We make hydrographic instruments and sell them through dealers. Their customers want a small uncrewed survey boat that maps depth in rivers, reservoirs and harbours, run by one surveyor from the bank.

1. We need 300 a year. We are an instrument workshop with no facilities for laminating.
2. It must stow within 1,200 × 650 × 450 mm, tall aerials removed.
3. Ready to launch, it weighs no more than 21 kg. It has a lifting point at each end, good for 250 N.
4. It floats in 200 mm of water when ready to launch.
5. It carries up to 30 kg of payload.
6. Top speed is at least 5 m/s, and it runs 5 hours at 2 m/s. Rated electrical input is 1,960 W.
7. It turns on the spot and goes astern.
8. It keeps running in weedy water. A test finger 12 mm across and 80 mm long can't reach a propeller. A fouled propeller is cleared on the bank with hand tools, the drive staying on the boat.
9. Batteries are exchanged without shutting the boat down.
10. It takes our 200 kHz echo sounder: body 50 mm across and 69 mm long below an 80 mm flange, three M4 holes on a 69 mm circle, 0.84 kg. Its face must look into open water.
11. A camera turns all round without unwinding and looks from level to overhead, for bridge inspection.
12. It takes position and heading from satellites, also at rest, senses obstacles 30 m ahead, and shows red and green sidelights.
13. Control and data link reach 1 km.
14. It is sealed to IP67, for fresh and salt water and full sun, and survives bumping a quay at 0.5 m/s.

**Design reasoning**

## What the water and the surveyor ask for

The boat is estimated at 10 kg bare. Sounder (0.84 kg) and two 4 kg battery packs bring it to 18.84 kg. With 30 kg on top, the lift is 48.84 × 9.81 = 479 N, or 240 N an end if evenly shared, so 250 N a handle is the carrying case. Centred over the batteries, 505 mm behind the bow lifting point and with 948 mm between the two, the same weight puts 255 N on the stern. Both lifting points, deck included, must therefore be proved at the handles' 500 N before release, and before anyone carries the laden boat.

The propellers should give about 140 N each at rest, an estimate still to be tested. I take 180 N on each thruster, which leaves margin for a snatch on a line.

## One hull, one hatch, two thrusters

| Choice | Taken | Alternative | Why it loses |
|---|---|---|---|
| Hull | One wide hull with a centre keel and two side hulls | Catamaran, one pack in each hull | Two battery hatches to seal and open, and heavy cables across the bridge |
| Steering | Two fixed thrusters, 250 mm apart | One propeller and a rudder | A rudder doesn't turn the boat on the spot |
| Motors | In the water, in sealed cans | Inside the hull on long shafts | Shaft seals in the hull, and no water round the motor |
| Shells | Thermoformed sheet | Rotational moulding at about 4.5 mm wall | About 6 kg of shells becomes 9 kg, and the boat 21.8 kg |

One thruster alone turns the boat with 140 × 0.125 = 17.5 N m; the other in reverse adds to it.

Tunnels 27 mm deep take the tops of the thrusters. Even so, the nozzles reach 50 mm below the keel and set the draught.

An inner skin closes a second space under the equipment bay. Its foam blocks total only about 2 litres, so they don't float a flooded boat by themselves. Whether the closed space does, with the bay full of water, has to be worked out before release.

## A thruster that comes off in layers

An 800 W motor at 7,200 rpm gives 800 / 754 = 1.06 N m. The propeller is estimated to take 0.9 N m at rest and 0.7 N m at 6 m/s, and the motor is rated at 0.7 N m. Full thrust at rest is therefore a short-time duty. Drive is direct: a 66 mm pitch at 120 turns a second advances 7.9 m/s, which leaves slip above the 5 m/s target.

- **Thrust path:** the aft 608 bearing is held both ways and takes the thrust; the forward 688 floats. Three M3 screws carry the motor in its duct, each in shear at 60 / 5.0 = 12 MPa under 180 N.
- **Drive pin:** it bears on the nylon hub at 1.06 N m / 12 mm / 12 mm² = 7 MPa.
- **Sealing:** two lip seals run on a hard-chromed land. O-rings close both ends of the can.
- **Connection:** a keyed plug enters the hull from below. Duct and guard have 6.6 mm holes round M5 screws, so they settle where the plug puts them.
- **Fouling:** seven ribs slope aft and down from the hull, so weed should slide off under the boat. Two screws release the nozzle and bare the propeller.

## Batteries that change over live

Each pack holds 32.4 V × 23.1 Ah = 748 Wh. Five hours from both leaves 1,497 / 5 = 299 W on average. One larger pack would hold the same energy, but the boat would die during the exchange.

The drives can draw 2 × 36 A and the 12 V supply about 1 A more. Each pack's board carries 80 A, so one pack keeps the boat alive during an exchange. Full power from one pack asks 73 / 7 = 10.4 A of each cell, which is still to be tested.

The speed controllers stand on the shelf over a spreader plate, which passes their heat to an aluminium cooler through the keel. The cooler is 55 mm long and at least 36 mm across: 0.055 / (167 × 0.00102) = 0.32 K/W, so 50 W warms it by 16 K, joints not counted.

## Keeping the hatch tight on a 3 mm deck

The hatch is 354 × 164 mm. A firm gasket would bend the deck's rim away, so I use soft sponge, 8 mm squeezed to 5. About 6,300 mm² at 0.02 MPa pushes back with roughly 130 N.

The forward knobs stand 74 mm behind the hatch's front edge. A flanged aluminium frame under the lid carries the load across that gap. Foam tape joins it to the lid, because plastic and aluminium grow differently in the sun.

## Seeing and being seen

The pan motor's 0.02 N m becomes 0.02 × 54/16 = 0.068 N m before losses, and I count on 0.045. On a level boat it mainly has the friction of sealed bearings and slip ring to overcome, still to be measured. The tilt motor turns the head directly: 0.02 kg held 20 mm off its axis needs 0.004 N m against 0.015 rated. A slip ring inside the hollow spindle removes the end stop.

Two satellite antennas 759 mm apart give heading at rest. Three rod antennas unscrew for transport.

## Materials and processes at 300 a year

| Pieces | Material | Process | What it asks of the shape |
|---|---|---|---|
| Hull, deck, lid | ASA, 3 mm | Thermoformed, then routed or drilled | Sloped walls, blends at every rise |
| Inner skin | ABS, 2 mm | The same | The same |
| Duct | PBT-GF30 | Injection moulded | Draft along the axis; takes up little water, so its bore stays true |
| Nozzle, weed guard | ASA; PA6-GF30 | Injection moulded | Draft, thin even walls |
| Motor base, can, seal housing | Aluminium 6061-T6 | Turned, hard anodised | Sealing bores finished in the lathe |
| Propeller shaft | Stainless 316 | Turned, ground, seal land chromed | Seal land below bearing size |
| Propellers, camera structure | PA12 | Powder printed | No tooling for small, intricate pieces |
| Lid frame, shelf, tray, handle plate, controller and pack covers | Aluminium 5052-H32 | Laser cut, some folded | Flat blanks |
| Pack sleeves | Aluminium 6063-T6 | Extruded | Screw lobes in the section |
| Controller case | Aluminium 6061-T6 | Milled | Pocket open at the top |
| Bow bumper | EPDM | Moulded | Slot formed by a slide |

Motors, bearings, seals, speed controllers, cells, radar, antennas, plugs and handles are bought.

## Cables, assembly and service

No cable runs outside. The forward deck's leads lie in combs under the hatch rim, are tied in on the bench and plug in through the hatch.

1. Fit cooler and sounder well through the keel, then bond in bars, sockets and bulkheads.
2. Bond in the inner skin with its foam; fit sounder and battery tray.
3. Finish and cable the deck on the bench, then bond it on. Fender and bumper follow.
4. Lower the electronics shelf through the hatch. It is 160 mm wide and held by two screws, so it comes out the same way once the packs are out.
5. Plug in and screw on the thrusters, then guards and nozzles.
6. Strap in the packs and close the lid with four knobs.

## Verdict against the brief

| Target | Verdict |
|---|---|
| 300 a year, no laminating | No laminating: met, the shells are thermoformed. 300 a year: not shown, workshop hours and suppliers' capacity have to be worked out |
| Stowed size | To be checked: 1,050 × 550 × 374 mm now, or 394 mm high on its cradle, but the taller sides add to the height |
| 21 kg | To be tested: 18.84 kg is an estimate without the taller sides, to be confirmed on the scales with them |
| 250 N a lifting point | To be tested: handles are rated 500 N, the deck round them isn't proven, and the full payload puts 255 N on the stern |
| 200 mm of water | To be tested: about 140 mm estimated, nozzles included |
| 30 kg payload | **Missed** as a working load |
| 5 m/s; 5 h at 2 m/s | To be tested |
| 1,960 W | To be tested: 2 × 800 / 0.83 + 32 = 1,960 W, but only at the motors' peak torque; their rated 0.7 N m gives about 1,300 W. If the buyer means a lasting rating, the motors must grow. The 36 A limits alone would allow more, so the controller must cap power and time |
| Turning, astern | To be tested afloat |
| Weedy water | To be tested |
| Test finger | Met: 11.3 mm gaps astern; from ahead the propeller is over 100 mm inside |
| Clearing a propeller | Met: two screws |
| Live battery exchange | Met with the drives idle; full power on one pack is to be tested |
| Echo sounder | Size met: 50.2 mm bore, 119 − 50 = 69 mm deep, three M4 threads on a 69 mm circle, face level with the keel. Seal open: it needs an O-ring groove in the body, which the buyer must confirm; otherwise the flange needs a gasket |
| Camera | Range met: endless pan, tilt 0 to 90°. Pan torque isn't shown until the friction is measured against 0.045 N m |
| Satellite heading, obstacles, 1 km link | To be tested; the radar is rated 40 m |
| Sidelights | Colours met: green to starboard, red to port. Their 112.5° arcs and their range are to be measured |
| IP67, salt, sun, quay | To be tested |

Payload is the main trade-off. The hull displaces an estimated 36 litres at its fender. It keeps 25 mm of freeboard up to 27 kg all up, which is 8 kg beyond ready to launch. With the full 30 kg added, the side decks are awash, and that is for still water only. Before release the hull must get taller sides, because 49 kg with the same 25 mm of freeboard takes at least 49 + (36 − 27) = 58 litres at the fender. What this costs in height, weight and stability has to be worked out, against 450 mm and 21 kg. The model still has the lower sides.

One more weak spot remains: the lid gasket is squeezed least at its far front, and the sponge creeps. The squeeze left there after long, hot closure must be measured before release; if it leaks, the frame needs deeper flanges or the forward knobs must move forward.

On bare hard ground the stern would rest on the nozzles, which reach 50 mm below the keel. A cradle of firm closed-cell foam therefore comes with the boat and stays on the bank. It carries keel and side hulls between the weed guards and the sounder, and is 70 mm thick under the keel, so the nozzles hang 20 mm clear. The cradle isn't in the model.

design.py (build123d, millimetres) builds the pieces and their assembly, and ends with product, the parts list, where each made piece names the folder of its shop programs. Its other words: bodies: what moves as one, the first standing still; joins: how the copies of a body hold; joints: a tree, each at 0 in the pose drawn; holds_by: the pair that keeps a setting, or hand, or load; stops: copies that meet at the end of a range; couples: gears, screws, belts and cables; cables: drawn only; order: each copy with the way it comes from, and how far; show: about six seconds of the product at work; yearly: how many are made in a year; spec: the ratings, loads, sizes and flows of such a product; drives: what moves each axis; tools: tool points with their payload; balances: it walks, flies, swims or balances. Part 1 of 4:

FILE: design.py
"""Model1 Pro uncrewed survey boat: x forward from the nozzles, y to port, z up from the nozzles' underside."""
import functools
import math

from build123d import *


FOOT = (Align.CENTER, Align.CENTER, Align.MIN)
HUNG = (Align.CENTER, Align.CENTER, Align.MAX)
SIDES = (-1, 1)  # starboard, port
GLUE = 0.1  # bond line
GASKET_T, GASKET_SET = 1, 0.8  # flat rubber, as cut and as squeezed
BEDDED = Pos(0, 0, GASKET_SET)
PITCH = {2: 0.4, 3: 0.5, 4: 0.7, 5: 0.8, 6: 1}  # ISO 261 coarse
CLEAR = {2: 2.4, 3: 3.4, 4: 4.5, 5: 5.5}  # ISO 273 medium
SINK = 2.24  # ISO 10642 head, times the thread

HULL_WALL = 3
LINER_WALL = 2
DECK_WALL = 3
CREASE = 3  # blend where a raised or sunken form meets its shell
SEAM_Z = 171  # underside of the hull's flange
LINER_Z = SEAM_Z + HULL_WALL  # underside of the inner skin's flange
DECK_Z = LINER_Z + LINER_WALL  # underside of the deck's flange
FLANGE_TOP = DECK_Z + DECK_WALL
FLANGE_PLAN = [(25, 200, 25), (98, 270, 40), (325, 270, 120), (445, 219, 200), (720, 211, 600), (915, 150, 400), (1061, 0, 60)]  # x, half beam, radius
SEAM_DOWELS = [Pos(210, side * 265.5, SEAM_Z) for side in SIDES]  # locate the three flanges, under the fender
SEAM_DOWEL = (3, FLANGE_TOP - SEAM_Z)  # grooved, to grip in a drilled hole; drawn plain

# Hull lines: x, reach of the fairing, then (y, z) of the keel's edge, the centre hull's chine, the tunnel's inner foot,
# its roof (two), its outer foot, the bilge, the wing's root and its knee, and y above the sheer. Between the side hulls
HULL_LINES = [
    (44, 0, (38, 54), (58, 76), (80, 80), (99, 99), (151, 99), (166, 84), (186, 85), (189, 126), (191, 156), 193),
    (62, 8, (38, 50), (58, 70), (80, 70), (99, 97), (151, 97), (170, 70), (198, 70), (202, 126), (204, 156), 206),
    (80, 8, (38, 50), (58, 70), (80, 70), (99, 97), (151, 97), (170, 70), (198, 70), (202, 126), (208, 156), 210),
    (110, 14, (38, 50), (58, 70), (80, 70), (99, 97), (151, 97), (170, 70), (198, 70), (202, 125), (253, 156), 256),
    (168, 20, (38, 50), (58, 70), (80, 70), (99, 97), (151, 97), (170, 70), (198, 70), (202, 125), (253, 156), 256),
    (255, 18, (50, 50), (70, 70), (80, 70), (99, 70), (151, 70), (170, 70), (198, 70), (202, 125), (253, 156), 256),
    (322, 20, (50, 50), (70, 70), (80, 70), (99, 70), (151, 70), (170, 70), (197, 67), (202, 125), (252, 156), 255),
    (390, 25, (50, 50), (67, 68), (84, 73), (102, 76), (144, 76), (167, 67), (196, 67), (204, 152), (222, 172), 226),
    (450, 40, (50, 50), (70, 68), (86, 74), (104, 78), (140, 78), (166, 67), (194, 67), (203, 155), (205, 172), 207),
    (715, 40, (50, 50), (70, 68), (86, 75), (102, 80), (130, 80), (154, 67), (180, 67), (192, 155), (194, 172), 196),
    (790, 60, (28, 58), (62, 80), (76, 88), (90, 94), (114, 94), (138, 78), (160, 78), (173, 155), (175, 172), 177),
    (870, 40, (19, 76), (48, 97), (60, 105), (72, 111), (92, 111), (112, 95), (131, 95), (144, 155), (146, 172), 148),
    (935, 20, (13, 95), (36, 113), (46, 120), (55, 125), (67, 125), (80, 113), (96, 113), (105, 156), (107, 172), 109),
    (965, 12, (11, 105), (28, 120), (36, 128), (43, 135), (51, 141), (60, 146), (70, 150), (77, 164), (79, 176), 82),
    (992, 12, (9, 115), (20, 126), (26, 134), (31, 142), (36, 150), (40, 158), (44, 166), (47, 174), (50, 182), 53),
    (1008, 8, (7, 134), (15, 142), (18, 149), (21, 156), (23, 163), (25, 170), (27, 177), (29, 183), (31, 189), 33),
    (1013, 0, (7, 178), (13, 180), (16, 182), (18, 184), (20, 186), (22, 188), (24, 190), (26, 192), (28, 194), 30),
]
HULL_BLENDS = (8, 4, 4, 8, 8, 4, 12, 5, 7)  # reach of the blend at each chine
HULL_TOP = 198
TRANSOM_RAKE = 3
TRANSOM_EDGE = 5.5
KEEL_Z = HULL_LINES[1][2][1]
BOTTOM_Z = HULL_LINES[1][3][1]  # the flats beside the tunnels
TUNNEL_Z = HULL_LINES[1][5][1]
DRAIN_Z, DRAIN_D, DRAIN_THREAD = 70, 14, 10  # empties the double bottom when the boat is stood on its stern
DRAIN_SEAT = Location((HULL_LINES[0][0] - (DRAIN_Z - KEEL_Z) * math.tan(math.radians(TRANSOM_RAKE)), 0, DRAIN_Z), (0, -90 - TRANSOM_RAKE, 0))

# Deck lines: x, reach of the fairing, z on the centre line, then (y, z) of the bay's top edge, its foot, the shoulder and the gunwale, and y under the flange
DECK_LINES = [
    (33, 0, 168, (70, 168), (100, 168), (140, 168), (170, 168), 180),
    (38, 5, 190, (72, 190), (100, 190), (144, 189), (180, 185), 188),
    (53, 6, 204, (76, 204), (102, 204), (150, 202), (200, 187), 208),
    (81, 7, 257, (88, 257), (116, 209), (152, 206), (228, 187), 236),
    (112, 16, 257, (104, 257), (128, 211), (154, 207), (252, 187), 260),
    (150, 14, 257, (108, 257), (130, 211), (155, 207), (254, 187), 262),
    (186, 14, 257, (135, 257), (148, 211), (161, 207), (254, 187), 262),
    (320, 30, 257, (135, 257), (148, 211), (161, 207), (253, 187), 261),
    (440, 45, 257, (135, 257), (145, 218), (157, 213), (205, 187), 213),
    (560, 30, 257, (134, 257), (141, 230), (151, 221), (201, 187), 209),
    (624, 24, 257, (98, 257), (122, 238), (137, 225), (199, 187), 207),
    (690, 30, 252, (78, 249), (106, 235), (128, 225), (195, 187), 203),
    (762, 12, 246, (62, 245), (88, 229), (118, 220), (180, 187), 188),
    (780, 12, 233, (54, 232), (84, 226), (114, 217), (175, 187), 183),
    (860, 40, 224, (40, 222), (68, 217), (98, 208), (147, 187), 155),
    (925, 35, 213, (28, 212), (50, 208), (74, 201), (116, 187), 124),
    (980, 25, 200, (17, 199), (32, 197), (47, 194), (66, 186), 74),
    (1014, 8, 190, (7, 190), (13, 189), (19, 188), (28, 185), 36),
    (1023, 0, 168, (5, 168), (10, 168), (15, 168), (21, 168), 29),
]
DECK_BLENDS = (7, 7, 14, 6)
DECK_LOW = 160
BAY_Z = DECK_LINES[3][2]
RIM = (196, 585, 115, 40)  # round the hatch: from x, to x, half width, corner radius
RIM_Z = 274
HATCH = (214, 568, 82, 12)
SEAL_WIDTH, SEAL_T = 6, 8  # the softest closed-cell EPDM sponge (ASTM D1056 2A0), which doesn't bend the rim away; squeezed to 5
SEAL_OUT = 4  # from the hatch's edge, towards the rim's wall
LID = (188, 593, 123, 46)
LID_WALL, LID_DRAFT = 3, 6
LID_Z = (259, 285)
LID_CROWN = [(212, 60, 283), (240, 84, 293), (300, 90, 296), (380, 90, 297), (460, 90, 295), (520, 80, 289), (562, 60, 283)]  # x, half width, top
FRAME = (201, 582, 108, 32)  # under the lid: carries the gasket's load to the knobs, so that the far front keeps its squeeze
FRAME_T, FRAME_R, FRAME_H, FRAME_GAP = 2, 2, 22, 2  # its four flanges hang in the hatch, so far from the edge
FRAME_SIDE, FRAME_END = HATCH[1] - HATCH[0] - 20, 114  # lengths of the flanges
FRAME_TAPE = 1  # acrylic foam tape, which seals the frame to the lid and lets the two grow apart in the sun
FRAME_Z = LID_Z[1] - LID_WALL - FRAME_TAPE - FRAME_T  # its underside
FRAME_HOLE = 6.6
KNOB_SPOTS = [(x, side * 100) for x in (233, 494) for side in SIDES]
KNOB_TURNS = (90, 0, 0, 0)
RIVET_NUT_HOLE, RIVET_NUT_HEAD = 7, 1
BAY_BREATHERS = [Pos(364, side * 100, RIM_Z) for side in SIDES]  # outside the gasket, in the lid's shelter
BREATHER_HOLE = 6
PLINTH = (603, 764, 77, 34)  # under the camera, at its foot
PLINTH_FOOT = 225
PLINTH_DRAFT = 3
CAMERA_X = 686
CAMERA_SEAT = Location((CAMERA_X, 0, 292), (0, -6, 0))
CAMERA_BOLTS = [(48 * math.cos(math.radians(a)), 48 * math.sin(math.radians(a))) for a in range(30, 360, 60)]  # inside the gasket
CAMERA_LEAD = (35, 8)
M12_LEAD_HOLE = 16  # passes the 14.6 mm plugs of camera and radar
RADAR_Z = 274
RADAR_SEAT = Location((PLINTH[1] - (RADAR_Z - PLINTH_FOOT) * math.tan(math.radians(PLINTH_DRAFT)), 0, RADAR_Z), (0, 90 - PLINTH_DRAFT, 0))
RADAR_BOLTS = [(0, side * 25) for side in SIDES]
RADAR_BACK = (52, 92)
RADAR_GASKET, RADAR_GASKET_T = (28, 68), 3  # soft closed-cell EPDM sponge, which follows the plinth's face between the screws
RADAR_SPACER = (4.3, 8, 2)  # held in the gasket's holes: the radar is screwed down hard on them
RADAR = RADAR_SEAT * Pos(0, 0, RADAR_SPACER[2])
GNSS_SEATS = [Location((131, 0, 270)), Location((890, 0, 222), (0, 9, 0))]
GNSS_HOLE = 12.5  # M12 stud
SCOOP = [(-18, 22, 12), (55, 62, 12)]  # flat for a socket, outboard from its axis
SCOOP_Z = 198
ROD_SEATS = [Location((x, side * 165, SCOOP_Z), (0, 0, -90 * (side > 0))) for x, side in ((100, -1), (601, -1), (100, 1))]
SWITCH_SEAT = Location((601, 165, SCOOP_Z))
SWITCH_HOLE = 16.2
N_FLANGE, N_BOLTS, N_HOLE, N_THREAD = 25.4, 18.2, 11, 15.88  # N-type flange socket, 5/8-24
SOCKET_PLATE = (42, 30, 10)  # fills the flat under the socket; tapped blind
BOW_HANDLE_SEAT = Location((976, 0, 202))
BOW_BRACKET = BOW_HANDLE_SEAT * Pos(0, 0, 0.05)  # on a film of sealant, which takes up the formed face's unevenness
BOW_HANDLE_FEET = [(0, side * 38) for side in SIDES]
BOW_PIVOT = Pos(0, 0, 12)
BOW_FOLDED, BOW_SWING = 14, 100  # the grip lies back so many degrees above level, and swings up past upright
STERN_SLOPE = math.degrees(math.atan2(DECK_LINES[3][2] - DECK_LINES[2][2], DECK_LINES[3][0] - DECK_LINES[2][0]))
STERN_HANDLE_SEAT = Location(((DECK_LINES[2][0] + DECK_LINES[3][0]) / 2, 0, (DECK_LINES[2][2] + DECK_LINES[3][2]) / 2), (0, -STERN_SLOPE, 0))
STERN_LEG_Y = 50
STERN_HANDLE_FEET = [(end * 11, side * STERN_LEG_Y) for end in SIDES for side in SIDES]  # one screw above the other takes the grip's leverage
HANDLE_PLATE, HANDLE_WASHER = (36, 130, 3), (5.3, 20, 1.5)  # behind the stern handle and the bow handle
LAMP_PLAN = [(664, 131, 4.5), (757, 125, 200), (834, 126, 4.5), (826, 140, 5), (780, 156, 40), (738, 152, 120)]  # port hole: x, y, radius
LAMP_LIP, LAMP_PROUD, LAMP_FOOT, LAMP_TOP = 2, 2.5, 188, 232
LAMP_BOARD, LAMP_PADS_X = (76, 24, 1.6), -31
LAMP_SPOT = (768, 139)
FLUTE, FLUTE_PITCH, FLUTES, FLUTES_AT = (2.5, 7, 0.5), 5, 23, (752, 133)  # a row of ribs along the lens spreads the light
BULLSEYE_D, BULLSEYE_Y = 13, 145

FENDER_OUT, FENDER_LAP, FENDER_H = 5, 8, 14
BUMPER_OUT, BUMPER_LAP, BUMPER_H = 12, 7, 24
BUMPER_X = 826
BUMPER_TAIL, BUMPER_RAMP = (8, 20), (846, 862)  # its slimmer ends: stand-off and height, and where they swell to the full section

# ---- Between the skins
TUB_PLAN = [(56, 172, 40), (640, 172, 120), (760, 128, 50)]
TUB_Z = 103  # underside of the floor
FLOOR_Z = TUB_Z + LINER_WALL
WELL = (356, 586, 98, 16)  # sunk for the batteries
WELL_Z = 85
BULKHEAD_X, BULKHEAD_T, LIMBER_D = (336, 800), 4, 16
BILGE_BREATHER = Pos(782, 0, DECK_Z)
FOAM_T = 25
BOW_FOAM = [(808, 152, 10), (900, 108, 10)]
WING_FOAM = (190, 60, 20)
WING_FOAM_SPOT = (215, 207)
BILGE_FOAM, BILGE_FOAM_T = (372, 572, 28, 10), (WELL_Z - KEEL_Z - HULL_WALL) / 2  # two layers carry the well down to the keel
BAR = (48, 16, 11.5)  # tapped backing bar
BAR_PITCH, BAR_SPIGOT = 32, (8, 2.5)  # the spigots are bonded into the hull's holes
BAR_SOLE = (8.4, 1)  # lies on the flat; the rebates beside it clear the bilge's curve and hold a thick bed of sealant
KEEL_FLANGE, KEEL_LAP, KEEL_GASKET_T, KEEL_GASKET_SET = 5, 8.5, 2, 1.6  # cooler and sounder well go in from below, and a nut draws each flange onto its gasket
KEEL_SEAT = KEEL_Z + KEEL_FLANGE + KEEL_GASKET_SET  # the floor of a recess, so that the flanges lie flush
KEEL_PITCH, KEEL_THREAD_Z = 1.5, (58, 71)
KEEL_FIT, SKIN_FIT = 0.4, 2  # round a through-hull, in the hull and in the inner skin; filled with polyurethane sealant
COOLER_X, COOLER_D, COOLER_THREAD, COOLER_NUT = 234, 36, 40, (50, 7)  # leads the speed controllers' heat from the shelf to the water under the keel
COOLER_BOLTS, COOLER_ENGAGED = [(end * 12, 0) for end in SIDES], 11
SPREADER_D = 80
SOUNDER_X = 640
SOUNDER_D = 50
SOUNDER_TUBE, SOUNDER_THREAD, SOUNDER_NUT = 58, 63, (75, 8)
SOUNDER_COLLAR, SOUNDER_PCD = 80, 69
SOUNDER_TOP, SOUNDER_FLANGE, SOUNDER_ENGAGED = FLOOR_Z + 14, 4, 8
SOUNDER_BORE, SOUNDER_BREAK = SOUNDER_D + 0.2, 0.5  # the well's bore, and the broken edge at its wet end
SOUNDER_LEAD, SOUNDER_LEAD_ANGLE, SOUNDER_LEAD_R = 3, 15, (0.5, 3)  # the O-ring's lead-in to ISO 3601-2, rounded into the well's top and into its bore

# ---- Thruster: x as on the boat, y and z from its axis
THRUSTER_Y, THRUSTER_Z = 125, 47
UNDER_HULL = BOTTOM_Z - THRUSTER_Z
DUCT_BORE, DUCT_D, DUCT_SPIGOT = 76, 90, 85
DUCT_X = (48, 65, 124, 146)  # aft end, shoulder, parting line, forward end
DUCT_MOUTH, DUCT_REBATE = 82, (5, 86)  # the rebate takes the guard's lip
PRINT_FIT, MOULD_FIT, NOZZLE_FIT = 0.2, 0.1, 0.35
DRAFT = 0.7
EAR_X, EAR_Y, EAR_T, EAR_DRAFT = 98, 56, 4, 0.5
FLOAT_HOLE = 6.6  # round an M5 screw, so that duct and guard settle where the plug puts them
NOZZLE_OUT = [(3, 37), (17, 38), (28, 41.5), (42, 46), (52, 46.8)]
NOZZLE_EXIT, VANES_X = 66, (1.5, 10.5)
NOZZLE_SCREW_X = 55
DIAGONALS = (45, 135, 225, 315)
GUARD_RING = 152
GUARD_RIBS = [(0, 298), (13, 282), (26, 258), (37, 232)]  # y, and x where it meets the frame
GUARD_CHEEK = 207
GUARD_BOLT_X = 292
ARM_X, ARM_LENGTH, ARM_D = 133, 14, 83
ARMS = [(0, 14), (90, 8), (180, 8), (270, 8)]  # angle from the top, thickness
ARM_ROOT = 4.5
POD_D = 46
CAN_X = (50, 69, 125)  # aft end, the stator's shoulder, forward end
CAN_BORES = (39, 40)
CAN_RELIEF, CAN_RELIEF_X, CAN_RAMP = 1, (56.3, 117.3), 1.5  # both mouths are wider as far as this, so that the O-rings pass the screw holes unsqueezed
CAN_SCREW_X = (54, 120)
SPIGOT_FIT = 0.05
ORING_CORD, ORING_GROOVE, ORING_DEPTH = 1.5, 2.2, 1.15
ORING_X = (59.3, 113)
HOUSING_X = (39, 47, 62)  # nose, flange, forward face
HOUSING_NOSE = 26
SHAFT_D = 8
LAND_D, LAND_END, LAND_CHROME = 7.9, 49.8, 0.02  # under propeller and lip seals: 7.94 once chromed, within the seals' h11, and the aft bearing passes over it with 0.05 of play
SEAL = (18, 5)  # DIN 3760, two in a row
SEAL_X = 40.5
AFT_BEARING, AFT_BEARING_X = (8, 12.5, 22, 7), 52  # 608: bore, inner ring, outside, width
FORE_BEARING, FORE_BEARING_X = (8, 10.6, 16, 5), 110  # 688
SHAFT_CLIP, BORE_CLIP = (7.6, 0.8), (23, 1)  # DIN 471 and 472: groove, thickness
BASE_X = (109, 147)  # spigot's face, nose
LEAD_R, LEAD_HOLE, PLUG_BORE = 13.2, 8, 10
STATOR = (40, 22.8, 33, 5)  # outside, bore, stack, end turns
ROTOR = (22, 10)
SHAFT_X = (14, 23.8, 115.5)  # tip, the shoulder that the propeller's washer is clamped to, forward end
SHAFT_COLLAR, SHAFT_THREAD = 12, 5
PROP_WASHER = (5.3, 15, 1)
PIN_X, PIN = 36, (3, 16)
PROP_D, PROP_PITCH, PROP_BLADES = 74, 66, 3  # at 7200 rpm it takes 0.9 N m and gives 140 N at rest, and takes 0.7 N m at 6 m/s
BLADE = [(12, 16, 4.4), (20, 19, 3.8), (28, 21, 2.8), (40, 22, 1.6)]  # radius, chord, thickness
PROP_HUB_X = (24, 37.5, 46)  # aft face, floor of the cup, rim
CUP_NECK, CUP_BORE, CUP_WALL = 12, 7.4, 2  # the splice cup stands on the top arm, and only the three leads pass its neck
CUP_Z = (-12, 4, 26)  # from the arm's tip: the tail's end, the cup's underside above the duct, its rim
PLUG_D, PLUG_LENGTH, PLUG_SPIGOT, PLUG_SHROUD = 26, 22, 5, (20, 10)
PLUG_PIN, PLUG_PCD, PLUG_TAGS = 4, 11, (5, 6)  # three pins of 50 A, and their solder cups
PLUG_RINGS = (4, 8.5)
SOCKET_D, SOCKET_FLAT, SOCKET_BORE, SOCKET_SPARE = 34, 15.5, PLUG_D + 0.1, 8  # the plug stops so far short of the floor, which leaves room for the air that it shuts in
SOCKET_RELIEF = (SOCKET_BORE + 1, 18, 19.5)  # diameter, depth, and end of its ramp: air passes the O-rings until the plug is nearly home

# ---- Camera: from the foot of its window band
CAMERA = Pos(CAMERA_X, 0, 304)
CAMERA_D, CAMERA_WALL = 130, 3
CAMERA_GASKET_T, CAMERA_GASKET_SET = 4, 2.6  # soft closed-cell EPDM sponge, as cut and as squeezed: under 100 N on the band and 200 N on the deck
CAMERA_GROOVE = (54, 60)  # radii: the deck gasket lies in it, and the base is screwed down hard
BASE_RIM = -1.6
BAND_FOOT = BASE_RIM + CAMERA_GASKET_SET
CAMERA_SCREW = 8
BAND_H, BAND_TOP, BAND_SPIGOT = 19, 102, 122.6
CAP_H = 27
DOME_D, DOME_WALL, TILT_Z = 62, 1.5, 39
POST_R = 44
PAN_BEARING, PAN_BEARING_Z = (10, 12.9, 19, 5), -1  # 6800, a pair
PAN_BEARING_TOP = PAN_BEARING_Z + 2 * PAN_BEARING[3]
BUSH_D, BUSH_LIP = 22, 17.4
SPINDLE_BORE, SPINDLE_COLLAR, SPINDLE_Z = 7.5, 12.6, (-3.5, 13)
SPINDLE_CLIP = (9.6, 1)  # DIN 471: groove, thickness
SLIP_RING, SLIP_RING_Z = (6.5, 4, 28), (-7, 12.5, 15)  # capsule, rotor, ear pitch; its ears, its end, the rotor's end
PLATFORM_D, PLATFORM_Z = 56, (9, 11, 14)  # skirt, underside, top
SHROUD_WALL, SHROUD_ANGLES, SHROUD_SCREW_Z = 1.3, (45, 225), 18
HEAD_PLUG, HEAD_PLUG_AT = (10, 8, 3.5), (-12, 4.5, 18)  # the slip ring's leads meet those of camera and tilt motor here, on a pad of the platform
CODE_R, CODE_TEETH = 19, 12
YOKE_Y = (10, 12.5)
STEPPER = (20, 11, 28, 7.5)  # can, its length, ear pitch, shaft
MODULE, PRESSURE_ANGLE, BACKLASH = 1, 20, 0.3
PINION_TEETH, PLATFORM_TEETH = 16, 54
PAN_MOTOR_X, PAN_MOTOR_Z = -MODULE * (PINION_TEETH + PLATFORM_TEETH) / 2, 3
HEAD_HALF = 9
CAMERA_BOARD, CAMERA_BOARD_AT = (40, 38, 1.6), (4, 33, -3)
CAMERA_BOARD_HOLES = [(-15, -15), (15, -15)]
CAMERA_BOARD_PADS = {"pan": (-16, -5.5), "head": (-16, 3.5), "tilt": (-16, 12.5), "boat": (12, 14.5)}

# ---- Electrics
VOLTS, DRIVE_AMPS = 32.4, 36  # each speed controller's limit
SHELF_X, SHELF_T, SHELF_R = (84, 370), 2, 2
SHELF_HALF = HATCH[2] - 2  # with its two screws out, it slides forward and lifts through the hatch
SHELF_Z = FLOOR_Z + 14  # its top
ESC, ESC_BOLTS = (40, 52, 20), [(0, side * 31) for side in SIDES]
ESC_SEATS = [Pos(228, side * 42, SHELF_Z) for side in SIDES]  # over the cooler, on thermal grease
POWER_BOARD, POWER_X, POWER_RISE = (92, 146, 1.6), 146, 8
POWER_SEAT = Pos(POWER_X, 0, SHELF_Z + POWER_RISE)
POWER_HOLES = [(x, y) for x in (-41, 41) for y in (-69, 0, 69)]
XT90, XT90_PITCH, XT90_HOLE = (10.5, 21.5, 36), 11, 5.5
XT90_POLES = (Pos(0, XT90_PITCH / 2), Pos(0, -XT90_PITCH / 2))  # minus, at the chamfered end; plus
POWER_PLUGS = [Location((38, side * y, 0), (0, 0, 90 - 90 * side * minus)) for y, minus in ((17, 1), (55, -1)) for side in SIDES]  # packs, then speed controllers
POWER_FUSES = [(x, side * 30) for side in SIDES for x in (-12, -4)]
POWER_LEADS = [(38, -36), (38, 36), (24, 35), (24, -35)]  # speed controllers' signals, main switch, controller
LEAD_PLUG, CONTROLLER_PLUG = (6, 10, 10), (6, 22.5, 10)
HOOD_WALL, HOOD_GAP, HOOD_STEP_X, HOOD_Z = 2, 1, 17, (15, 36)  # low where the plugs stand through it
HOOD_EARS = [(end * (POWER_BOARD[0] / 2 + 8), 0) for end in SIDES]
CASE, CASE_WALL, CASE_FLOOR = (118, 154, 25.5), 4, 2.5
CASE_SEAT = Pos(311, 0, SHELF_Z)
CASE_LOBE, CASE_CORNER = 4.5, 4.5
CASE_BOLTS = [(x * (CASE[0] / 2 - CASE_LOBE), y * (CASE[1] / 2 - CASE_LOBE)) for x in SIDES for y in (-1, 0, 1)]
CASE_FEET = [(x, y) for x, y in CASE_BOLTS if y]
COVER_T = 3
COVER_GASKET_T, COVER_GASKET_SET = 2, 1.3  # closed-cell silicone sponge, as cut and as squeezed
CASE_COLLAR = 5  # stands on the rim round each screw: it locates the gasket, and the cover is screwed down hard on it
COVER_Z = CASE[2] + COVER_GASKET_SET
MAIN_BOARD, MAIN_BOARD_Z = (98, 140, 1.6), 7  # hangs from the cover by its sockets, which are nutted in first and soldered last
M12_SPOTS = [(38, -56), (38, -32), (38, -8), (38, 16), (38, 40), (-38, -56)]  # starboard lamp, sounder, radar, camera, port lamp, power
RJ45_SPOTS, RJ45_PEG, RJ45_PEGS = [(-37, -24), (-37, 10)], 3.2, [(side * 5.72, -3.67) for side in SIDES]
SMA_SPOTS = [(x, 63) for x in (-24, -12, 0, 12, 24)]
SIM_SPOT = (-37, 38)
M12_HOLE, RJ45_HOLE, SMA_HOLE, SIM_HOLE = 15.2, 20.2, 6.6, 20
PACK, PACK_WALL, PACK_CORNER, PACK_PLATE = (190, 76, 150), 2.2, 4.5, 3
PACK_BOLTS = [(x * (PACK[0] / 2 - PACK_CORNER), y * (PACK[1] / 2 - PACK_CORNER)) for x in SIDES for y in SIDES]
PACK_COVER_Z = PACK_PLATE + 2 * GLUE + PACK[2]  # both plates are bedded in sealant
PACK_SOCKET_X, PACK_SOCKET_D, PACK_PLUG_D, PACK_HANDLE, PACK_VENT_X = -72, 25, 19, 90, 72
CELLS, CELL_PITCH = (9, 7), 19  # 18650, 9 in series by 7 in parallel
CELLS_TOP = PACK_PLATE + GLUE + CELLS[1] * CELL_PITCH
TRAY_X, TRAY_T, TRAY_R = 471, 1.5, 1.5
TRAY = (PACK[0] + 3, 2 * PACK[1] + 5, 40, 16)  # inside length and width, height of the sides and of the ends
TRAY_Z = WELL_Z + LINER_WALL + GLUE
STRAP_W, STRAP_T, STRAP_SLOT_Z = 25, 1.2, 29
PACK_SEATS = [Pos(TRAY_X, side * (PACK[1] + 1) / 2, TRAY_Z + TRAY_T) for side in SIDES]
COMB_X, COMB_T, COMB_Z = (430, 550), 4, RIM_Z - DECK_WALL - GLUE  # the combs hang under the hatch's rim, so that the deck is cabled on the bench
LANE_Y, LANES = 92, [202 + 9 * k for k in range(4)]


# ---------------------------------------------------------------- shaping helpers
def mix(a, b, t):
    return tuple(p + (q - p) * t for p, q in zip(a, b))


def faired(points, spans, reaches, steps):
    """The polyline with a parabolic blend in place of each corner."""
    out = [points[0]]
    for k, p in enumerate(points[1:-1], 1):
        a = mix(p, points[k - 1], min(reaches[k] / spans[k - 1], 0.45))
        b = mix(p, points[k + 1], min(reaches[k] / spans[k], 0.45))
        out += [mix(out[-1], a, 0.5)] + [mix(mix(a, p, i / steps), mix(p, b, i / steps), i / steps) for i in range(steps + 1)]
    return out + [mix(out[-1], points[-1], 0.5), points[-1]]


def sections(stations, reaches, blends):
    """Whole sections, faired along the boat and across it, from the port halves given: three to each straight run, five to each blend."""
    spans = [b[0][0] - a[0][0] for a, b in zip(stations, stations[1:])]
    out = []
    for half in zip(*(faired(line, spans, reaches, 4) for line in zip(*stations))):
        across = [(x, -y, z) for x, y, z in half[::-1] if y] + list(half)
        reach = [0, *blends[::-1], *[60] * (len(across) % 2), *blends, 0]
        out.append(faired(across, list(map(math.dist, across, across[1:])), reach, 3))
    return out


def heading(line, k):
    """The direction of a row of points at its k-th."""
    steps = [[q - p for p, q in zip(a, b)] for a, b in zip(line[max(k - 1, 0):k + 1], line[max(k - 1, 0) + 1:k + 2])]
    return [sum(step[i] / sum(v * v for v in step) for step in steps) for i in range(3)]


def inset(net, wall):
    """The sections moved square to the surface through them."""
    lines, out = list(zip(*net)), []
    for i, section in enumerate(net):
        out.append([])
        for j, p in enumerate(section):
            u, v = heading(lines[j], i), heading(section, j)
            n = (u[1] * v[2] - u[2] * v[1], u[2] * v[0] - u[0] * v[2], u[0] * v[1] - u[1] * v[0])
            out[-1].append(tuple(a + wall * b / math.hypot(*n) for a, b in zip(p, n)))
    for k in (0, -1):
        out[k] = [(out[k][len(out[k]) // 2][0], y, z) for _, y, z in out[k]]
    return out


def rib(points):
    """A section's smooth curve, in lengths of three chines, closed by a straight line."""
    ends = [0, *range(16, len(points) - 2, 15), len(points) - 1]
    runs = [points[a:b + 1] for a, b in zip(ends, ends[1:])]
    curves = [Edge.make_bspline(run, [0] * 3 + list(range(len(run) - 2)) + [len(run) - 3] * 3, 3) for run in runs]
    return Wire([*curves, Edge.make_line(points[-1], points[0])])


def lofted(net, first):
    """A solid lofted through the sections, run by run and blend by blend; the first loft ends at that section."""
    ribs = [rib(section) for section in net]
    ends = [k for k in range(len(ribs)) if k % 6 in (0, first)]
    return Solid(Shell([Face(ribs[0]), Face(ribs[-1]), *(face for a, b in zip(ends, ends[1:]) for face in Shell.make_loft(ribs[a:b + 1]).faces())])).fix()


def polygon(corners, grow=0):
    """A face from its corners (x, y) or (x, y, radius)."""
    face = Face(Wire.make_polygon([c[:2] for c in corners]))
    face = face if face.normal_at().Z > 0 else Face(Wire.make_polygon([c[:2] for c in corners[::-1]]))
    for x, y, r in (c for c in corners if len(c) > 2 and c[2]):
        face = face.fillet_2d(r, [face.vertices().sort_by_distance((x, y, 0))[0]])
    return Face(face.outer_wire().offset_2d(grow)) if grow else face


def outline(half, grow=0):
    """A face that is symmetric about the x axis, from the corners (x, y, radius) of one half."""
    return polygon([(x, -y, r) for x, y, r in half] + [c for c in half[::-1] if c[1]], grow)


def panel(size, grow=0):
    """A rounded rectangle on the centre line: from x, to x, half width, corner radius."""
    x0, x1, y, r = size
    return outline([(x0 - grow, y + grow, r + grow), (x1 + grow, y + grow, r + grow)])


def disc(d, grow=0):
    return Face(Wire.make_circle(d / 2 + grow))


def prism(face, z0, z1):
    return Solid.extrude(Pos(0, 0, z0) * face, (0, 0, z1 - z0))


def boss(shape, size, z0, z1, draft, edge, wall=0, top=None):
    """A drafted body on shape(size) from z0 to z1, or to the plane top, with a rounded edge there; with a wall, the room inside it."""
    z1 -= math.copysign(1, z1 - z0) * wall
    side = wall / math.cos(math.radians(draft))
    rings = [Pos(0, 0, z) * shape(size, -side - abs(z - z0) * math.tan(math.radians(draft))).outer_wire() for z in (z0, z1)]
    body = Solid.make_loft(rings, ruled=True)
    end = Plane.XY.offset(z1) if top is None else top.offset(-wall)
    if top is not None:
        body = body.split(end, Keep.BOTTOM)
    return body.fillet(edge - wall, [e for e in body.edges() if abs(end.to_local_coords(e @ 0.5).Z) < 0.01])


def blended(body, other, radius, cut=False):
    """The body joined to the other, or cut by it, with a blend where they meet."""
    whole = (body.cut(other) if cut else body.fuse(other)).solid()
    return whole.fillet(radius, new_edges(body, other, combined=whole))


def spun(points):
    """A solid of revolution about z, from its half section (radius, z)."""
    return Solid.revolve(Plane.XZ * polygon(points), 360, Axis.Z)


def bore(d, depth=20):
    """A plain hole from a little above a face down into it."""
    return Solid.make_cylinder(d / 2, depth + 2, Plane.XY.offset(-depth))


def sunk(d, depth=12):
    """A clearance hole, countersunk for ISO 10642."""
    head, hole = SINK * d / 2 + 0.05, CLEAR[d] / 2
    return spun([(0, 1), (head + 1, 1), (hole, hole - head), (hole, -depth), (0, -depth)])


def drilled(d, depth):
    """A blind hole that ends in the drill's point."""
    return spun([(0, 2), (d / 2, 2), (d / 2, -depth), (0, -depth - 0.3 * d)])


def tap_depths(d, engaged):
    """Depth of the thread and of its core hole, for a screw that goes in so far."""
    return engaged + 2 * PITCH[d], engaged + 4 * PITCH[d]


def tapped(d, engaged):
    thread, hole = tap_depths(d, engaged)
    core = (d - PITCH[d]) / 2
    return spun([(0, 2), (d / 2, 2), (d / 2, -thread), (core, -thread), (core, -hole), (0, -hole - 0.6 * core)])


def radial(x, angle, r):
    """A place on a cylinder about x, so many degrees from the top, with z pointing outward."""
    return Rot(angle, 0, 0) * Pos(x, 0, r)


def along(x):
    """A place on the x axis, with z pointing forward."""
    return Location((x, 0, 0), (0, 90, 0))


def around(r, count, z=0):
    return [Rot(0, 0, 360 * k / count) * Pos(r, 0, z) for k in range(count)]


def square(pitch):
    return [(x * pitch / 2, y * pitch / 2) for x in SIDES for y in SIDES]


FLIP = Rot(180, 0, 0)


# ---------------------------------------------------------------- hull, inner skin, deck and lid
THRUSTERS = [Pos(0, side * THRUSTER_Y, THRUSTER_Z) for side in SIDES]
BAR_SEATS = [Pos(EAR_X, side * EAR_Y, UNDER_HULL) for side in SIDES] + [Location((GUARD_BOLT_X, 0, UNDER_HULL), (0, 0, 90))]
BAR_BOLTS = [seat * Pos(end * BAR_PITCH / 2, 0, 0) for seat in BAR_SEATS for end in SIDES]
SOCKET_SPOTS = [Pos(ARM_X, side * THRUSTER_Y) for side in SIDES]
THROUGH_HULLS = [("sounder well", Pos(SOUNDER_X, 0), SOUNDER_THREAD, SOUNDER_TUBE), ("cooler", Pos(COOLER_X, 0), COOLER_THREAD, COOLER_D)]  # name, place, diameter in the hull and in the inner skin


def socket_plan(grow=0):
    """The thruster socket's neck, whose flat clocks it in the hull."""
    neck = disc(SOCKET_D, grow).split(Plane.YZ.offset(SOCKET_FLAT + grow), Keep.BOTTOM)
    return neck.fillet_2d(4.2 + grow, neck.vertices().group_by(Axis.X)[-1])


def hull_openings():
    """Name, face and outer height of each opening that is routed in the hull."""
    return [(name, place * disc(d + KEEL_FIT), KEEL_SEAT) for name, place, d, _ in THROUGH_HULLS] + [("thruster socket", place * socket_plan(GLUE), TUNNEL_Z) for place in SOCKET_SPOTS]


def skin_openings():
    """Name and face of each opening that is routed in the inner skin."""
    return [(name, place * disc(d + SKIN_FIT)) for name, place, _, d in THROUGH_HULLS] + [("thruster socket", place * disc(SOCKET_D, GLUE)) for place in SOCKET_SPOTS]


@functools.cache
def hull_sections():
    net = sections([[(x, y, z) for y, z in (*chines, (top, HULL_TOP))] for x, _, *chines, top in HULL_LINES], [row[1] for row in HULL_LINES], HULL_BLENDS)
    inward = inset([[(x + k, y, z) for x, y, z in net[0]] for k in range(3)], TRANSOM_EDGE)[1]
    edge = [[mix(mix((p[0], *a[1:]), p, t), mix(p, b, t), t) for a, p, b in zip(inward, net[0], net[1])] for t in (0, 0.25, 0.5, 0.75, 1)]
    return edge + [[mix(a, b, 0.5) for a, b in zip(net[1], net[2])]] + net[2:]


@functools.cache
def hull_body(wall=0):
    """The hull up to the top of its flange, or with a wall the room inside it."""
    def raked(x, y, z):
        fade = min(max((HULL_LINES[3][0] - x) / (HULL_LINES[3][0] - HULL_LINES[1][0]), 0), 1)
        return x - fade * (z - KEEL_Z) * math.tan(math.radians(TRANSOM_RAKE)), y, z
    net = inset(hull_sections(), wall) if wall else hull_sections()
    body = lofted([[raked(*p) for p in section] for section in net], 4).split(Plane.XY.offset(LINER_Z + wall / 3), Keep.BOTTOM)
    for _, place, d, _ in THROUGH_HULLS:  # recesses for the flanges
        body = blended(body, place * boss(disc, d + 2 * KEEL_LAP + 11, KEEL_Z - 2, KEEL_SEAT, 25, 3, -wall), 6 - wall, cut=True)
    return body


def hull_holes():
    """Place and diameter of each hole that is drilled in the hull."""
    holes = [(DRAIN_SEAT, DRAIN_D + 2 * GLUE)] + [(place * FLIP, SEAM_DOWEL[0]) for place in SEAM_DOWELS]
    return holes + [(thruster * bolt * FLIP, BAR_SPIGOT[0] + 2 * GLUE) for thruster in THRUSTERS for bolt in BAR_BOLTS]


def make_hull():
    outer, room = hull_body(), hull_body(HULL_WALL)
    with BuildPart() as hull:
        add([outer, prism(outline(FLANGE_PLAN), SEAM_Z, LINER_Z)], clean=False)
        add(room, mode=Mode.SUBTRACT, clean=False)
        openings = [prism(face, z - 2, z + HULL_WALL + 2) for _, face, z in hull_openings()]
        add(openings + [place * bore(d, HULL_WALL + 2) for place, d in hull_holes()], mode=Mode.SUBTRACT, clean=False)
    return hull.part


def tub_body(wall=0):
    """The flange with the tub and the batteries' well under it, or with a wall the room inside them."""
    body = prism(outline(FLANGE_PLAN, wall), LINER_Z + wall, FLANGE_TOP + wall)
    for sunken in (boss(outline, TUB_PLAN, DECK_Z + 1, TUB_Z, 6, 12, wall), boss(panel, WELL, FLOOR_Z + 4, WELL_Z, 5, 8, wall)):
        body = blended(body, sunken, CREASE + wall)
    return body


def skin_holes():
    """Place and diameter of each hole that is drilled in the inner skin."""
    return [(BILGE_BREATHER, BREATHER_HOLE)] + [(place * Pos(0, 0, DECK_Z - SEAM_Z), CLEAR[SEAM_DOWEL[0]]) for place in SEAM_DOWELS]


def make_inner_skin():
    with BuildPart() as skin:
        add(tub_body())
        add(tub_body(LINER_WALL), mode=Mode.SUBTRACT)
        add([prism(face, TUB_Z - 2, FLOOR_Z + 2) for _, face in skin_openings()] + [place * bore(d, LINER_WALL + 2) for place, d in skin_holes()], mode=Mode.SUBTRACT)
    return skin.part


@functools.cache
def deck_loft(wall=0):
    stations = [[(x, y, z) for y, z in ((0, crown), *creases, (low, DECK_LOW))] for x, _, crown, *creases, low in DECK_LINES]
    net = sections(stations, [row[1] for row in DECK_LINES], DECK_BLENDS)
    return lofted(inset(net, -wall) if wall else net, 2)


@functools.cache
def deck_body(wall=0):
    """The deck with its rim, plinths, pads and scoops, or with a wall the room under it."""
    raised = [
        boss(panel, RIM, BAY_Z - 8, RIM_Z, 4, 7, wall),
        boss(panel, PLINTH, PLINTH_FOOT, PLINTH_FOOT + 90, PLINTH_DRAFT, 8, wall, Plane(CAMERA_SEAT)),
        GNSS_SEATS[0] * boss(disc, 92, -20, 0, 10, 7, wall),
        GNSS_SEATS[1] * boss(disc, 92, -14, 0, 30, 7, wall),
    ]
    body = deck_loft(wall)
    for part in raised:
        body = blended(body, part, CREASE + wall)
    scoop = boss(lambda half, grow: outline(half, grow + 10), SCOOP, 45, 0, 12, 4, -wall)
    for seat in (*ROD_SEATS, SWITCH_SEAT):
        body = blended(body, Location(seat.position, (0, 0, math.copysign(90, seat.position.Y))) * scoop, 7 - wall, cut=True)
    pads = [BOW_HANDLE_SEAT * Pos(*foot) * boss(disc, 53, -28, 0, 25, 5, wall) for foot in BOW_HANDLE_FEET]
    return body.fuse(*pads).solid().split(Plane.XY.offset(DECK_Z - wall / 3), Keep.TOP)


def lamp_outline(side, grow=0):
    return polygon([(x, side * y, r) for x, y, r in LAMP_PLAN], grow)


def deck_holes():
    """Place and diameter of each hole that is drilled in the deck."""
    holes = [(Pos(*spot, RIM_Z), RIVET_NUT_HOLE) for spot in KNOB_SPOTS] + [(seat, GNSS_HOLE) for seat in GNSS_SEATS]
    holes += [(CAMERA_SEAT * Pos(*CAMERA_LEAD), M12_LEAD_HOLE), (RADAR_SEAT, M12_LEAD_HOLE), (SWITCH_SEAT, SWITCH_HOLE)] + [(seat, N_HOLE) for seat in ROD_SEATS]
    holes += [(seat, BREATHER_HOLE) for seat in BAY_BREATHERS] + [(place * Pos(0, 0, SEAM_DOWEL[1]), CLEAR[SEAM_DOWEL[0]]) for place in SEAM_DOWELS]
    patterns = [(CAMERA_SEAT, CAMERA_BOLTS, 4), (RADAR_SEAT, RADAR_BOLTS, 4), (BOW_HANDLE_SEAT, BOW_HANDLE_FEET, 5), (STERN_HANDLE_SEAT, STERN_HANDLE_FEET, 5)]
    patterns += [(seat, square(N_BOLTS), 3) for seat in ROD_SEATS]
    return holes + [(seat * Pos(*spot), CLEAR[d]) for seat, spots, d in patterns for spot in spots]


def make_deck():
    outer, room = deck_body(), deck_body(DECK_WALL)
    with BuildPart() as deck:
        add([outer, prism(outline(FLANGE_PLAN), DECK_Z, FLANGE_TOP)], clean=False)
        add(room, mode=Mode.SUBTRACT, clean=False)
        openings = [prism(panel(HATCH), RIM_Z - 10, RIM_Z + 5), *[prism(lamp_outline(side), LAMP_FOOT - 5, BAY_Z) for side in SIDES]]
        add(openings + [place * bore(d, DECK_WALL + 1) for place, d in deck_holes()], mode=Mode.SUBTRACT, clean=False)
    return deck.part


def lid_body(wall=0, hem=LID_Z[0]):
    base = LID_Z[1] - 4 - wall
    arcs = [Wire([Edge.make_three_point_arc((x, -y, base), (x, 0, top - wall), (x, y, base)), Edge.make_line((x, y, base), (x, -y, base))]) for x, y, top in LID_CROWN]
    flare = (LID_Z[0] - hem) * math.tan(math.radians(LID_DRAFT))
    return boss(lambda size, grow: panel(size, grow + flare), LID, hem, LID_Z[1], LID_DRAFT, 7, wall).fuse(Solid.make_loft(arcs))


def make_lid():
    with BuildPart() as lid:
        add(lid_body())
        add(lid_body(LID_WALL), mode=Mode.SUBTRACT)
        add([Pos(*spot, LID_Z[1]) * bore(CLEAR[5], 5) for spot in KNOB_SPOTS], mode=Mode.SUBTRACT)
    return lid.part


def frame_plan():
    """The flat ring of the lid's frame, up to where its flanges turn down."""
    with BuildSketch(mode=Mode.PRIVATE) as ring:
        add(panel(FRAME))
        add(panel((*HATCH[:3], 3), FRAME_R - FRAME_GAP), mode=Mode.SUBTRACT)
        with Locations(*KNOB_SPOTS):
            Circle(FRAME_HOLE / 2, mode=Mode.SUBTRACT)
    return ring.face()


HATCH_MIDDLE = (HATCH[0] + HATCH[1]) / 2
FRAME_FLANGES = [(Pos(HATCH_MIDDLE, 0) * Rot(0, 0, angle), reach - FRAME_GAP, length)  # place, outer face along its x, length
                 for angles, reach, length in (((0, 180), HATCH[1] - HATCH_MIDDLE, FRAME_END), ((90, 270), HATCH[2], FRAME_SIDE)) for angle in angles]


def make_lid_frame():
    with BuildPart() as frame:
        extrude(frame_plan(), FRAME_T, dir=(0, 0, 1))
        for place, face, length in FRAME_FLANGES:
            web = face - FRAME_T / 2
            section = strip([(web, FRAME_T - FRAME_H), (web, FRAME_T / 2), (face + FRAME_R + 1, FRAME_T / 2)], FRAME_T, FRAME_R)
            extrude(place * (Plane.XZ * section), length / 2, both=True)
    return frame.part


def make_frame_tape():
    with BuildPart() as tape:
        extrude(frame_plan(), FRAME_TAPE, dir=(0, 0, 1))
    return tape.part


def make_lid_gasket():
    with BuildPart() as gasket:
        extrude(panel(HATCH, SEAL_OUT + SEAL_WIDTH), SEAL_T)
        extrude(panel(HATCH, SEAL_OUT), SEAL_T, mode=Mode.SUBTRACT)
    return gasket.part


def nosed(out, height):
    """A round-nosed slab about the three flanges."""
    middle = (SEAM_Z + FLANGE_TOP) / 2
    with BuildPart(mode=Mode.PRIVATE) as slab:
        add(prism(outline(FLANGE_PLAN, out), middle - height / 2, middle + height / 2))
        fillet([e for e in slab.edges() if abs(e.center().Z - middle) > 1], height / 2 - 1)
    return slab.part


def rail(slab, lap, keep):
    """The slab's rim as a channel over the flanges, aft or forward of the bumper's ends."""
    with BuildPart(mode=Mode.PRIVATE) as channel:
        add(slab)
        add([prism(outline(FLANGE_PLAN, -lap), 0, BAY_Z), prism(outline(FLANGE_PLAN, 3 * GLUE), SEAM_Z - GLUE, FLANGE_TOP + GLUE)], mode=Mode.SUBTRACT)
        split(bisect_by=Plane.YZ.offset(BUMPER_X), keep=keep)
    return channel.part


def make_fender():
    return rail(nosed(FENDER_OUT, FENDER_H), FENDER_LAP, Keep.BOTTOM)


def make_bow_bumper():
    start, end = (Plane.YZ.offset(x) for x in BUMPER_RAMP)
    tails, nose = nosed(*BUMPER_TAIL).split(start, Keep.BOTTOM), nosed(BUMPER_OUT, BUMPER_H).split(end, Keep.TOP)
    with BuildPart() as slab:
        loft([tails.faces().sort_by(Axis.X)[-1], nose.faces().sort_by(Axis.X)[0]])
        add([tails, nose])
    return rail(slab.part, BUMPER_LAP, Keep.TOP)


@functools.cache
def lens_bed():
    """The deck round the port lamp, raised by the bond line."""
    return Pos(0, 0, GLUE) * (deck_loft() & prism(lamp_outline(1, 10), DECK_Z, BAY_Z))


@functools.cache
def lens_crown():
    with BuildSketch(mode=Mode.PRIVATE) as relief:
        with Locations(FLUTES_AT), GridLocations(FLUTE_PITCH, 0, FLUTES, 1):
            Rectangle(*FLUTE[:2])
        with Locations((LAMP_SPOT[0], BULLSEYE_Y)):
            Circle(BULLSEYE_D / 2)
    crown, *ribs = (prism(face, LAMP_FOOT, BAY_Z) & Pos(0, 0, LAMP_PROUD - GLUE + rise) * lens_bed() for face, rise in [(lamp_outline(1, LAMP_LIP), 0), *[(face, FLUTE[2]) for face in relief.faces()]])
    return crown.fuse(*ribs)

def lens_skirt(foot=LAMP_FOOT):
    """The wall that reaches down through the deck to the board, thinning by its draft."""
    draft = (LAMP_TOP - foot) * math.tan(math.radians(0.6))
    outer, inner = (Solid.make_loft([Pos(0, 0, z) * lamp_outline(1, at).outer_wire() for z, at in ((foot, grow + lean), (LAMP_TOP, grow))], ruled=True) for grow, lean in ((-0.3, -draft), (-2.5, draft)))
    return outer - inner


@functools.cache
def make_port_lens():
    with BuildPart() as lens:
        add(lens_crown())
        add(lens_bed() - lens_skirt(), mode=Mode.SUBTRACT)
    return lens.part


def make_starboard_lens():
    port = make_port_lens()
    with BuildPart() as lens:
        add(port.mirror(Plane.XZ))
    return lens.part


def circuit_board(size, *holes):
    """A bare board; holes are (diameter, places)."""
    with BuildPart(mode=Mode.PRIVATE) as board:
        with BuildSketch():
            RectangleRounded(*size[:2], 2)
            for d, spots in holes:
                with Locations(*spots):
                    Circle(d / 2, mode=Mode.SUBTRACT)
        extrude(amount=size[2])
    return board.part


def make_lamp_board():
    return circuit_board(LAMP_BOARD)


def bulkhead(x):
    """A plate that fits the hull's section at both of its faces, with its thickness along z."""
    cuts = [Plane.YZ.offset(at) for at in (x, x + BULKHEAD_T)]
    aft, fore = (cut.to_local_coords((hull_body(HULL_WALL + 2 * GLUE) & Face.make_rect(600, 600, cut)).face()) for cut in cuts)
    with BuildPart(mode=Mode.PRIVATE) as plate:
        extrude((aft & fore).face(), BULKHEAD_T, dir=(0, 0, 1))
        split(bisect_by=Plane.XZ.offset(GLUE - LINER_Z), keep=Keep.TOP)
        add(Pos(0, plate.part.bounding_box().min.Y, BULKHEAD_T) * bore(LIMBER_D), mode=Mode.SUBTRACT)  # lets water run aft to the drain
    return plate.part


def make_aft_bulkhead():
    plate, side = bulkhead(BULKHEAD_X[0]), TUB_PLAN[0][1] + 5 * GLUE
    floor = side - (DECK_Z - TUB_Z) * math.tan(math.radians(6))
    with BuildPart() as frame:
        add(plate)
        half = [(floor, TUB_Z - 2 * GLUE, 11), (side - 0.6, DECK_Z - 6), (side + 6, DECK_Z)]
        extrude(polygon(half + [(-y, *rest) for y, *rest in half[::-1]]), BULKHEAD_T, mode=Mode.SUBTRACT)
    return frame.part


def make_fore_bulkhead():
    return bulkhead(BULKHEAD_X[1])


def make_bow_foam():
    with BuildPart() as foam:
        extrude(outline(BOW_FOAM), FOAM_T)
    return foam.part


def make_wing_foam():
    with BuildPart() as foam:
        with BuildSketch():
            RectangleRounded(*WING_FOAM[:2], 10)
        extrude(amount=WING_FOAM[2])
    return foam.part


def make_bilge_foam():
    with BuildPart() as foam:
        extrude(panel(BILGE_FOAM), BILGE_FOAM_T)
    return foam.part


THRUSTER_SCREW = 12
BAR_ENGAGED = THRUSTER_SCREW - EAR_T - HULL_WALL - GLUE + BAR_SPIGOT[1]
BAR_SPIGOTS = [Pos(end * BAR_PITCH / 2, 0, -BAR_SPIGOT[1]) for end in SIDES]


def make_backing_bar():
    with BuildPart() as bar:
        Box(*BAR, align=FOOT)
        with Locations(*[(0, side * (BAR[1] + BAR_SOLE[0]) / 2) for side in SIDES]):
            Box(*BAR[:2], BAR_SOLE[1], align=FOOT, mode=Mode.SUBTRACT)
        with Locations(*BAR_SPIGOTS):
            Cylinder(BAR_SPIGOT[0] / 2, BAR_SPIGOT[1], align=FOOT)
        add([place * FLIP * tapped(5, BAR_ENGAGED) for place in BAR_SPIGOTS], mode=Mode.SUBTRACT)
    return bar.part


def through_hull(stem, thread, top):
    """The outside of a through-hull from its top down, as (z, radius): stem, thread and flange."""
    end, back, flange = KEEL_THREAD_Z[1], KEEL_Z + KEEL_FLANGE, thread / 2 + KEEL_LAP
    return [(top, stem / 2 - 0.5), (top - 0.5, stem / 2), (end, stem / 2), (end, thread / 2 - 1.2), (end - 1.2, thread / 2), (back, thread / 2), (back, flange), (KEEL_Z + 1, flange), (KEEL_Z, flange - 1)]


def keel_gasket(thread):
    with BuildPart(mode=Mode.PRIVATE) as gasket:
        with BuildSketch():
            Circle(thread / 2 + KEEL_LAP - 0.5)
            Circle((thread + KEEL_FIT) / 2, mode=Mode.SUBTRACT)
        extrude(amount=KEEL_GASKET_T)
    return gasket.part


def make_cooler_gasket():
    return keel_gasket(COOLER_THREAD)


def make_well_gasket():
    return keel_gasket(SOUNDER_THREAD)


COOLER_OUTSIDE = through_hull(COOLER_D, COOLER_THREAD, FLOOR_Z)
SPREADER_T = SHELF_Z - SHELF_T - FLOOR_Z


def make_keel_cooler():
    with BuildPart() as cooler:
        add(spun([(0, FLOOR_Z), *[(r, z) for z, r in COOLER_OUTSIDE], (0, KEEL_Z)]))
        add([Pos(*spot, FLOOR_Z) * tapped(5, COOLER_ENGAGED) for spot in COOLER_BOLTS], mode=Mode.SUBTRACT)  # a pin spanner holds it by these while its nut is tightened
    return cooler.part


def make_heat_spreader():  # clamped between shelf and cooler on thermal grease
    with BuildPart() as spreader:
        Cylinder(SPREADER_D / 2, SPREADER_T, align=FOOT)
        with Locations(*COOLER_BOLTS):
            Hole(CLEAR[5] / 2)
    return spreader.part


DRAIN_FLANGE, DRAIN_DEPTH = (20, 2), 8


def make_drain_socket():
    r, (flange, t) = DRAIN_D / 2, DRAIN_FLANGE
    with BuildPart() as socket:
        add(spun([(0, t - DRAIN_DEPTH), (r - 0.5, t - DRAIN_DEPTH), (r, t - DRAIN_DEPTH + 0.5), (r, 0), (flange / 2, 0), (flange / 2, t), (0, t)]))
        Hole(DRAIN_THREAD / 2)
    return socket.part


def make_drain_plug():
    r = DRAIN_THREAD / 2
    with BuildPart() as plug:
        add(screw(DRAIN_THREAD, DRAIN_DEPTH, [(r, 0), (r + 3, 0), (r + 3, 2.5), (r + 2.5, 3)], 5, 3))
    return plug.part


SOCKET_ENGAGED = 6


def make_socket_plate():
    with BuildPart() as plate:
        Box(*SOCKET_PLATE, align=HUNG)
        Hole(N_HOLE / 2)
        add([Pos(*spot) * tapped(3, SOCKET_ENGAGED) for spot in square(N_BOLTS)], mode=Mode.SUBTRACT)
    return plate.part


def make_handle_plate():
    with BuildPart() as plate:
        with BuildSketch():
            RectangleRounded(*HANDLE_PLATE[:2], 8)
            with Locations(*STERN_HANDLE_FEET):
                Circle(CLEAR[5] / 2, mode=Mode.SUBTRACT)
        extrude(amount=HANDLE_PLATE[2])
    return plate.part


WELL_OUTSIDE = through_hull(SOUNDER_TUBE, SOUNDER_THREAD, SOUNDER_TOP)
WELL_MOUTH = SOUNDER_BORE / 2 + SOUNDER_LEAD * math.tan(math.radians(SOUNDER_LEAD_ANGLE))
WELL_INSIDE = [(SOUNDER_TOP, WELL_MOUTH, SOUNDER_LEAD_R[0]), (SOUNDER_TOP - SOUNDER_LEAD, SOUNDER_BORE / 2, SOUNDER_LEAD_R[1]),
               (KEEL_Z + SOUNDER_BREAK, SOUNDER_BORE / 2), (KEEL_Z, SOUNDER_BORE / 2 + SOUNDER_BREAK)]
COLLAR_OUTSIDE = [(SOUNDER_TOP, SOUNDER_COLLAR / 2), (FLOOR_Z, SOUNDER_COLLAR / 2)]
COLLAR_INSIDE = [(FLOOR_Z, SOUNDER_TUBE / 2 + GLUE + 0.5), (FLOOR_Z + 0.5, SOUNDER_TUBE / 2 + GLUE), (SOUNDER_TOP, SOUNDER_TUBE / 2 + GLUE)]


def make_sounder_well():
    with BuildPart() as well:
        add(spun([(r, z, *blend) for z, r, *blend in WELL_OUTSIDE + WELL_INSIDE[::-1]]))
    return well.part


def make_sounder_collar():
    with BuildPart() as collar:
        add(spun([(r, z) for z, r in COLLAR_OUTSIDE + COLLAR_INSIDE]))
        add([place * tapped(4, SOUNDER_ENGAGED) for place in around(SOUNDER_PCD / 2, 3, SOUNDER_TOP)], mode=Mode.SUBTRACT)
    return collar.part


def make_cable_comb():
    foot = LANES[0] - 6 - COMB_Z
    with BuildPart() as comb:
        with BuildSketch():
            add(polygon([(-8, 0), (-8, -6), (-5, -14, 4), (-5, foot, 1), (8, foot, 3), (8, -14, 4), (12, -6), (12, 0)]))
            with Locations(*[(0, z - COMB_Z) for z in LANES]):
                Circle(2.8, mode=Mode.SUBTRACT)
                Rectangle(6, 4, align=(Align.MAX, Align.CENTER), mode=Mode.SUBTRACT)  # the cable is pushed in from the hatch's side, and tied
        extrude(amount=COMB_T)
    return comb.part


# ---------------------------------------------------------------- thruster
ARM_SCREWS = [radial(ARM_X, angle, DUCT_D / 2 - 0.2) for angle, _ in ARMS[1:]]
NOZZLE_ANGLES = DIAGONALS[1:3]  # both underneath, so that the nozzle comes off a fouled propeller with the thruster in place
NOZZLE_SCREWS = [radial(NOZZLE_SCREW_X, angle, THRUSTER_Z - 0.25) for angle in NOZZLE_ANGLES]
CAN_SCREWS = [radial(x, angle, POD_D / 2 - 0.1) for x in CAN_SCREW_X for angle in DIAGONALS]
EAR_SCREWS = [bolt * Pos(0, 0, -EAR_T - (bolt.position.X - EAR_X) * math.tan(math.radians(EAR_DRAFT))) * FLIP for bolt in BAR_BOLTS[:4]]
GUARD_SCREWS = [bolt * Pos(0, 0, -EAR_T) * FLIP for bolt in BAR_BOLTS[4:]]
CUP_SEAT = Pos(ARM_X, 0, ARM_D / 2)
PLUG_SEAT = CUP_SEAT * Pos(0, 0, CUP_Z[2])
PLUG_PINS = around(PLUG_PCD / 2, 3)
SOCKET_FLOOR = THRUSTER_Z + PLUG_SEAT.position.Z + PLUG_LENGTH + SOCKET_SPARE - TUNNEL_Z
SOCKET_TOP = SOCKET_FLOOR + 16
ARM_AFT, ARM_FORE = ARM_X - ARM_LENGTH / 2, ARM_X + ARM_LENGTH / 2


def lathed(points):
    """A solid of revolution about x, from its half section (x, radius)."""
    return Solid.revolve(polygon(points), 360, Axis.X)


def sleeve(x0, x1, inner, outer):
    return lathed([(x0, inner / 2), (x1, inner / 2), (x1, outer / 2), (x0, outer / 2)])


def drafted(length):
    return length * math.tan(math.radians(DRAFT))


def nozzle_keys(top, grow=0):
    """Two tabs of the duct that clock the nozzle."""
    tab = prism(outline([(DUCT_X[1] - 3 - grow, 4.7 + grow, 0), (DUCT_X[1], 5 + grow, 0)]), DUCT_MOUTH / 2 - 0.5, top + 1) & sleeve(0, DUCT_X[2], 1, 2 * top)
    return [Rot(angle, 0, 0) * tab for angle in NOZZLE_ANGLES]


def duct_holes():
    """Place, diameter and countersink of each hole that is drilled in the duct."""
    holes = [(place, CLEAR[3], 3) for place in ARM_SCREWS] + [(radial(NOZZLE_SCREW_X, angle, DUCT_SPIGOT / 2), 4, None) for angle in NOZZLE_ANGLES]  # the second are for heat-set inserts
    return holes + [(place, FLOAT_HOLE, None) for place in EAR_SCREWS]
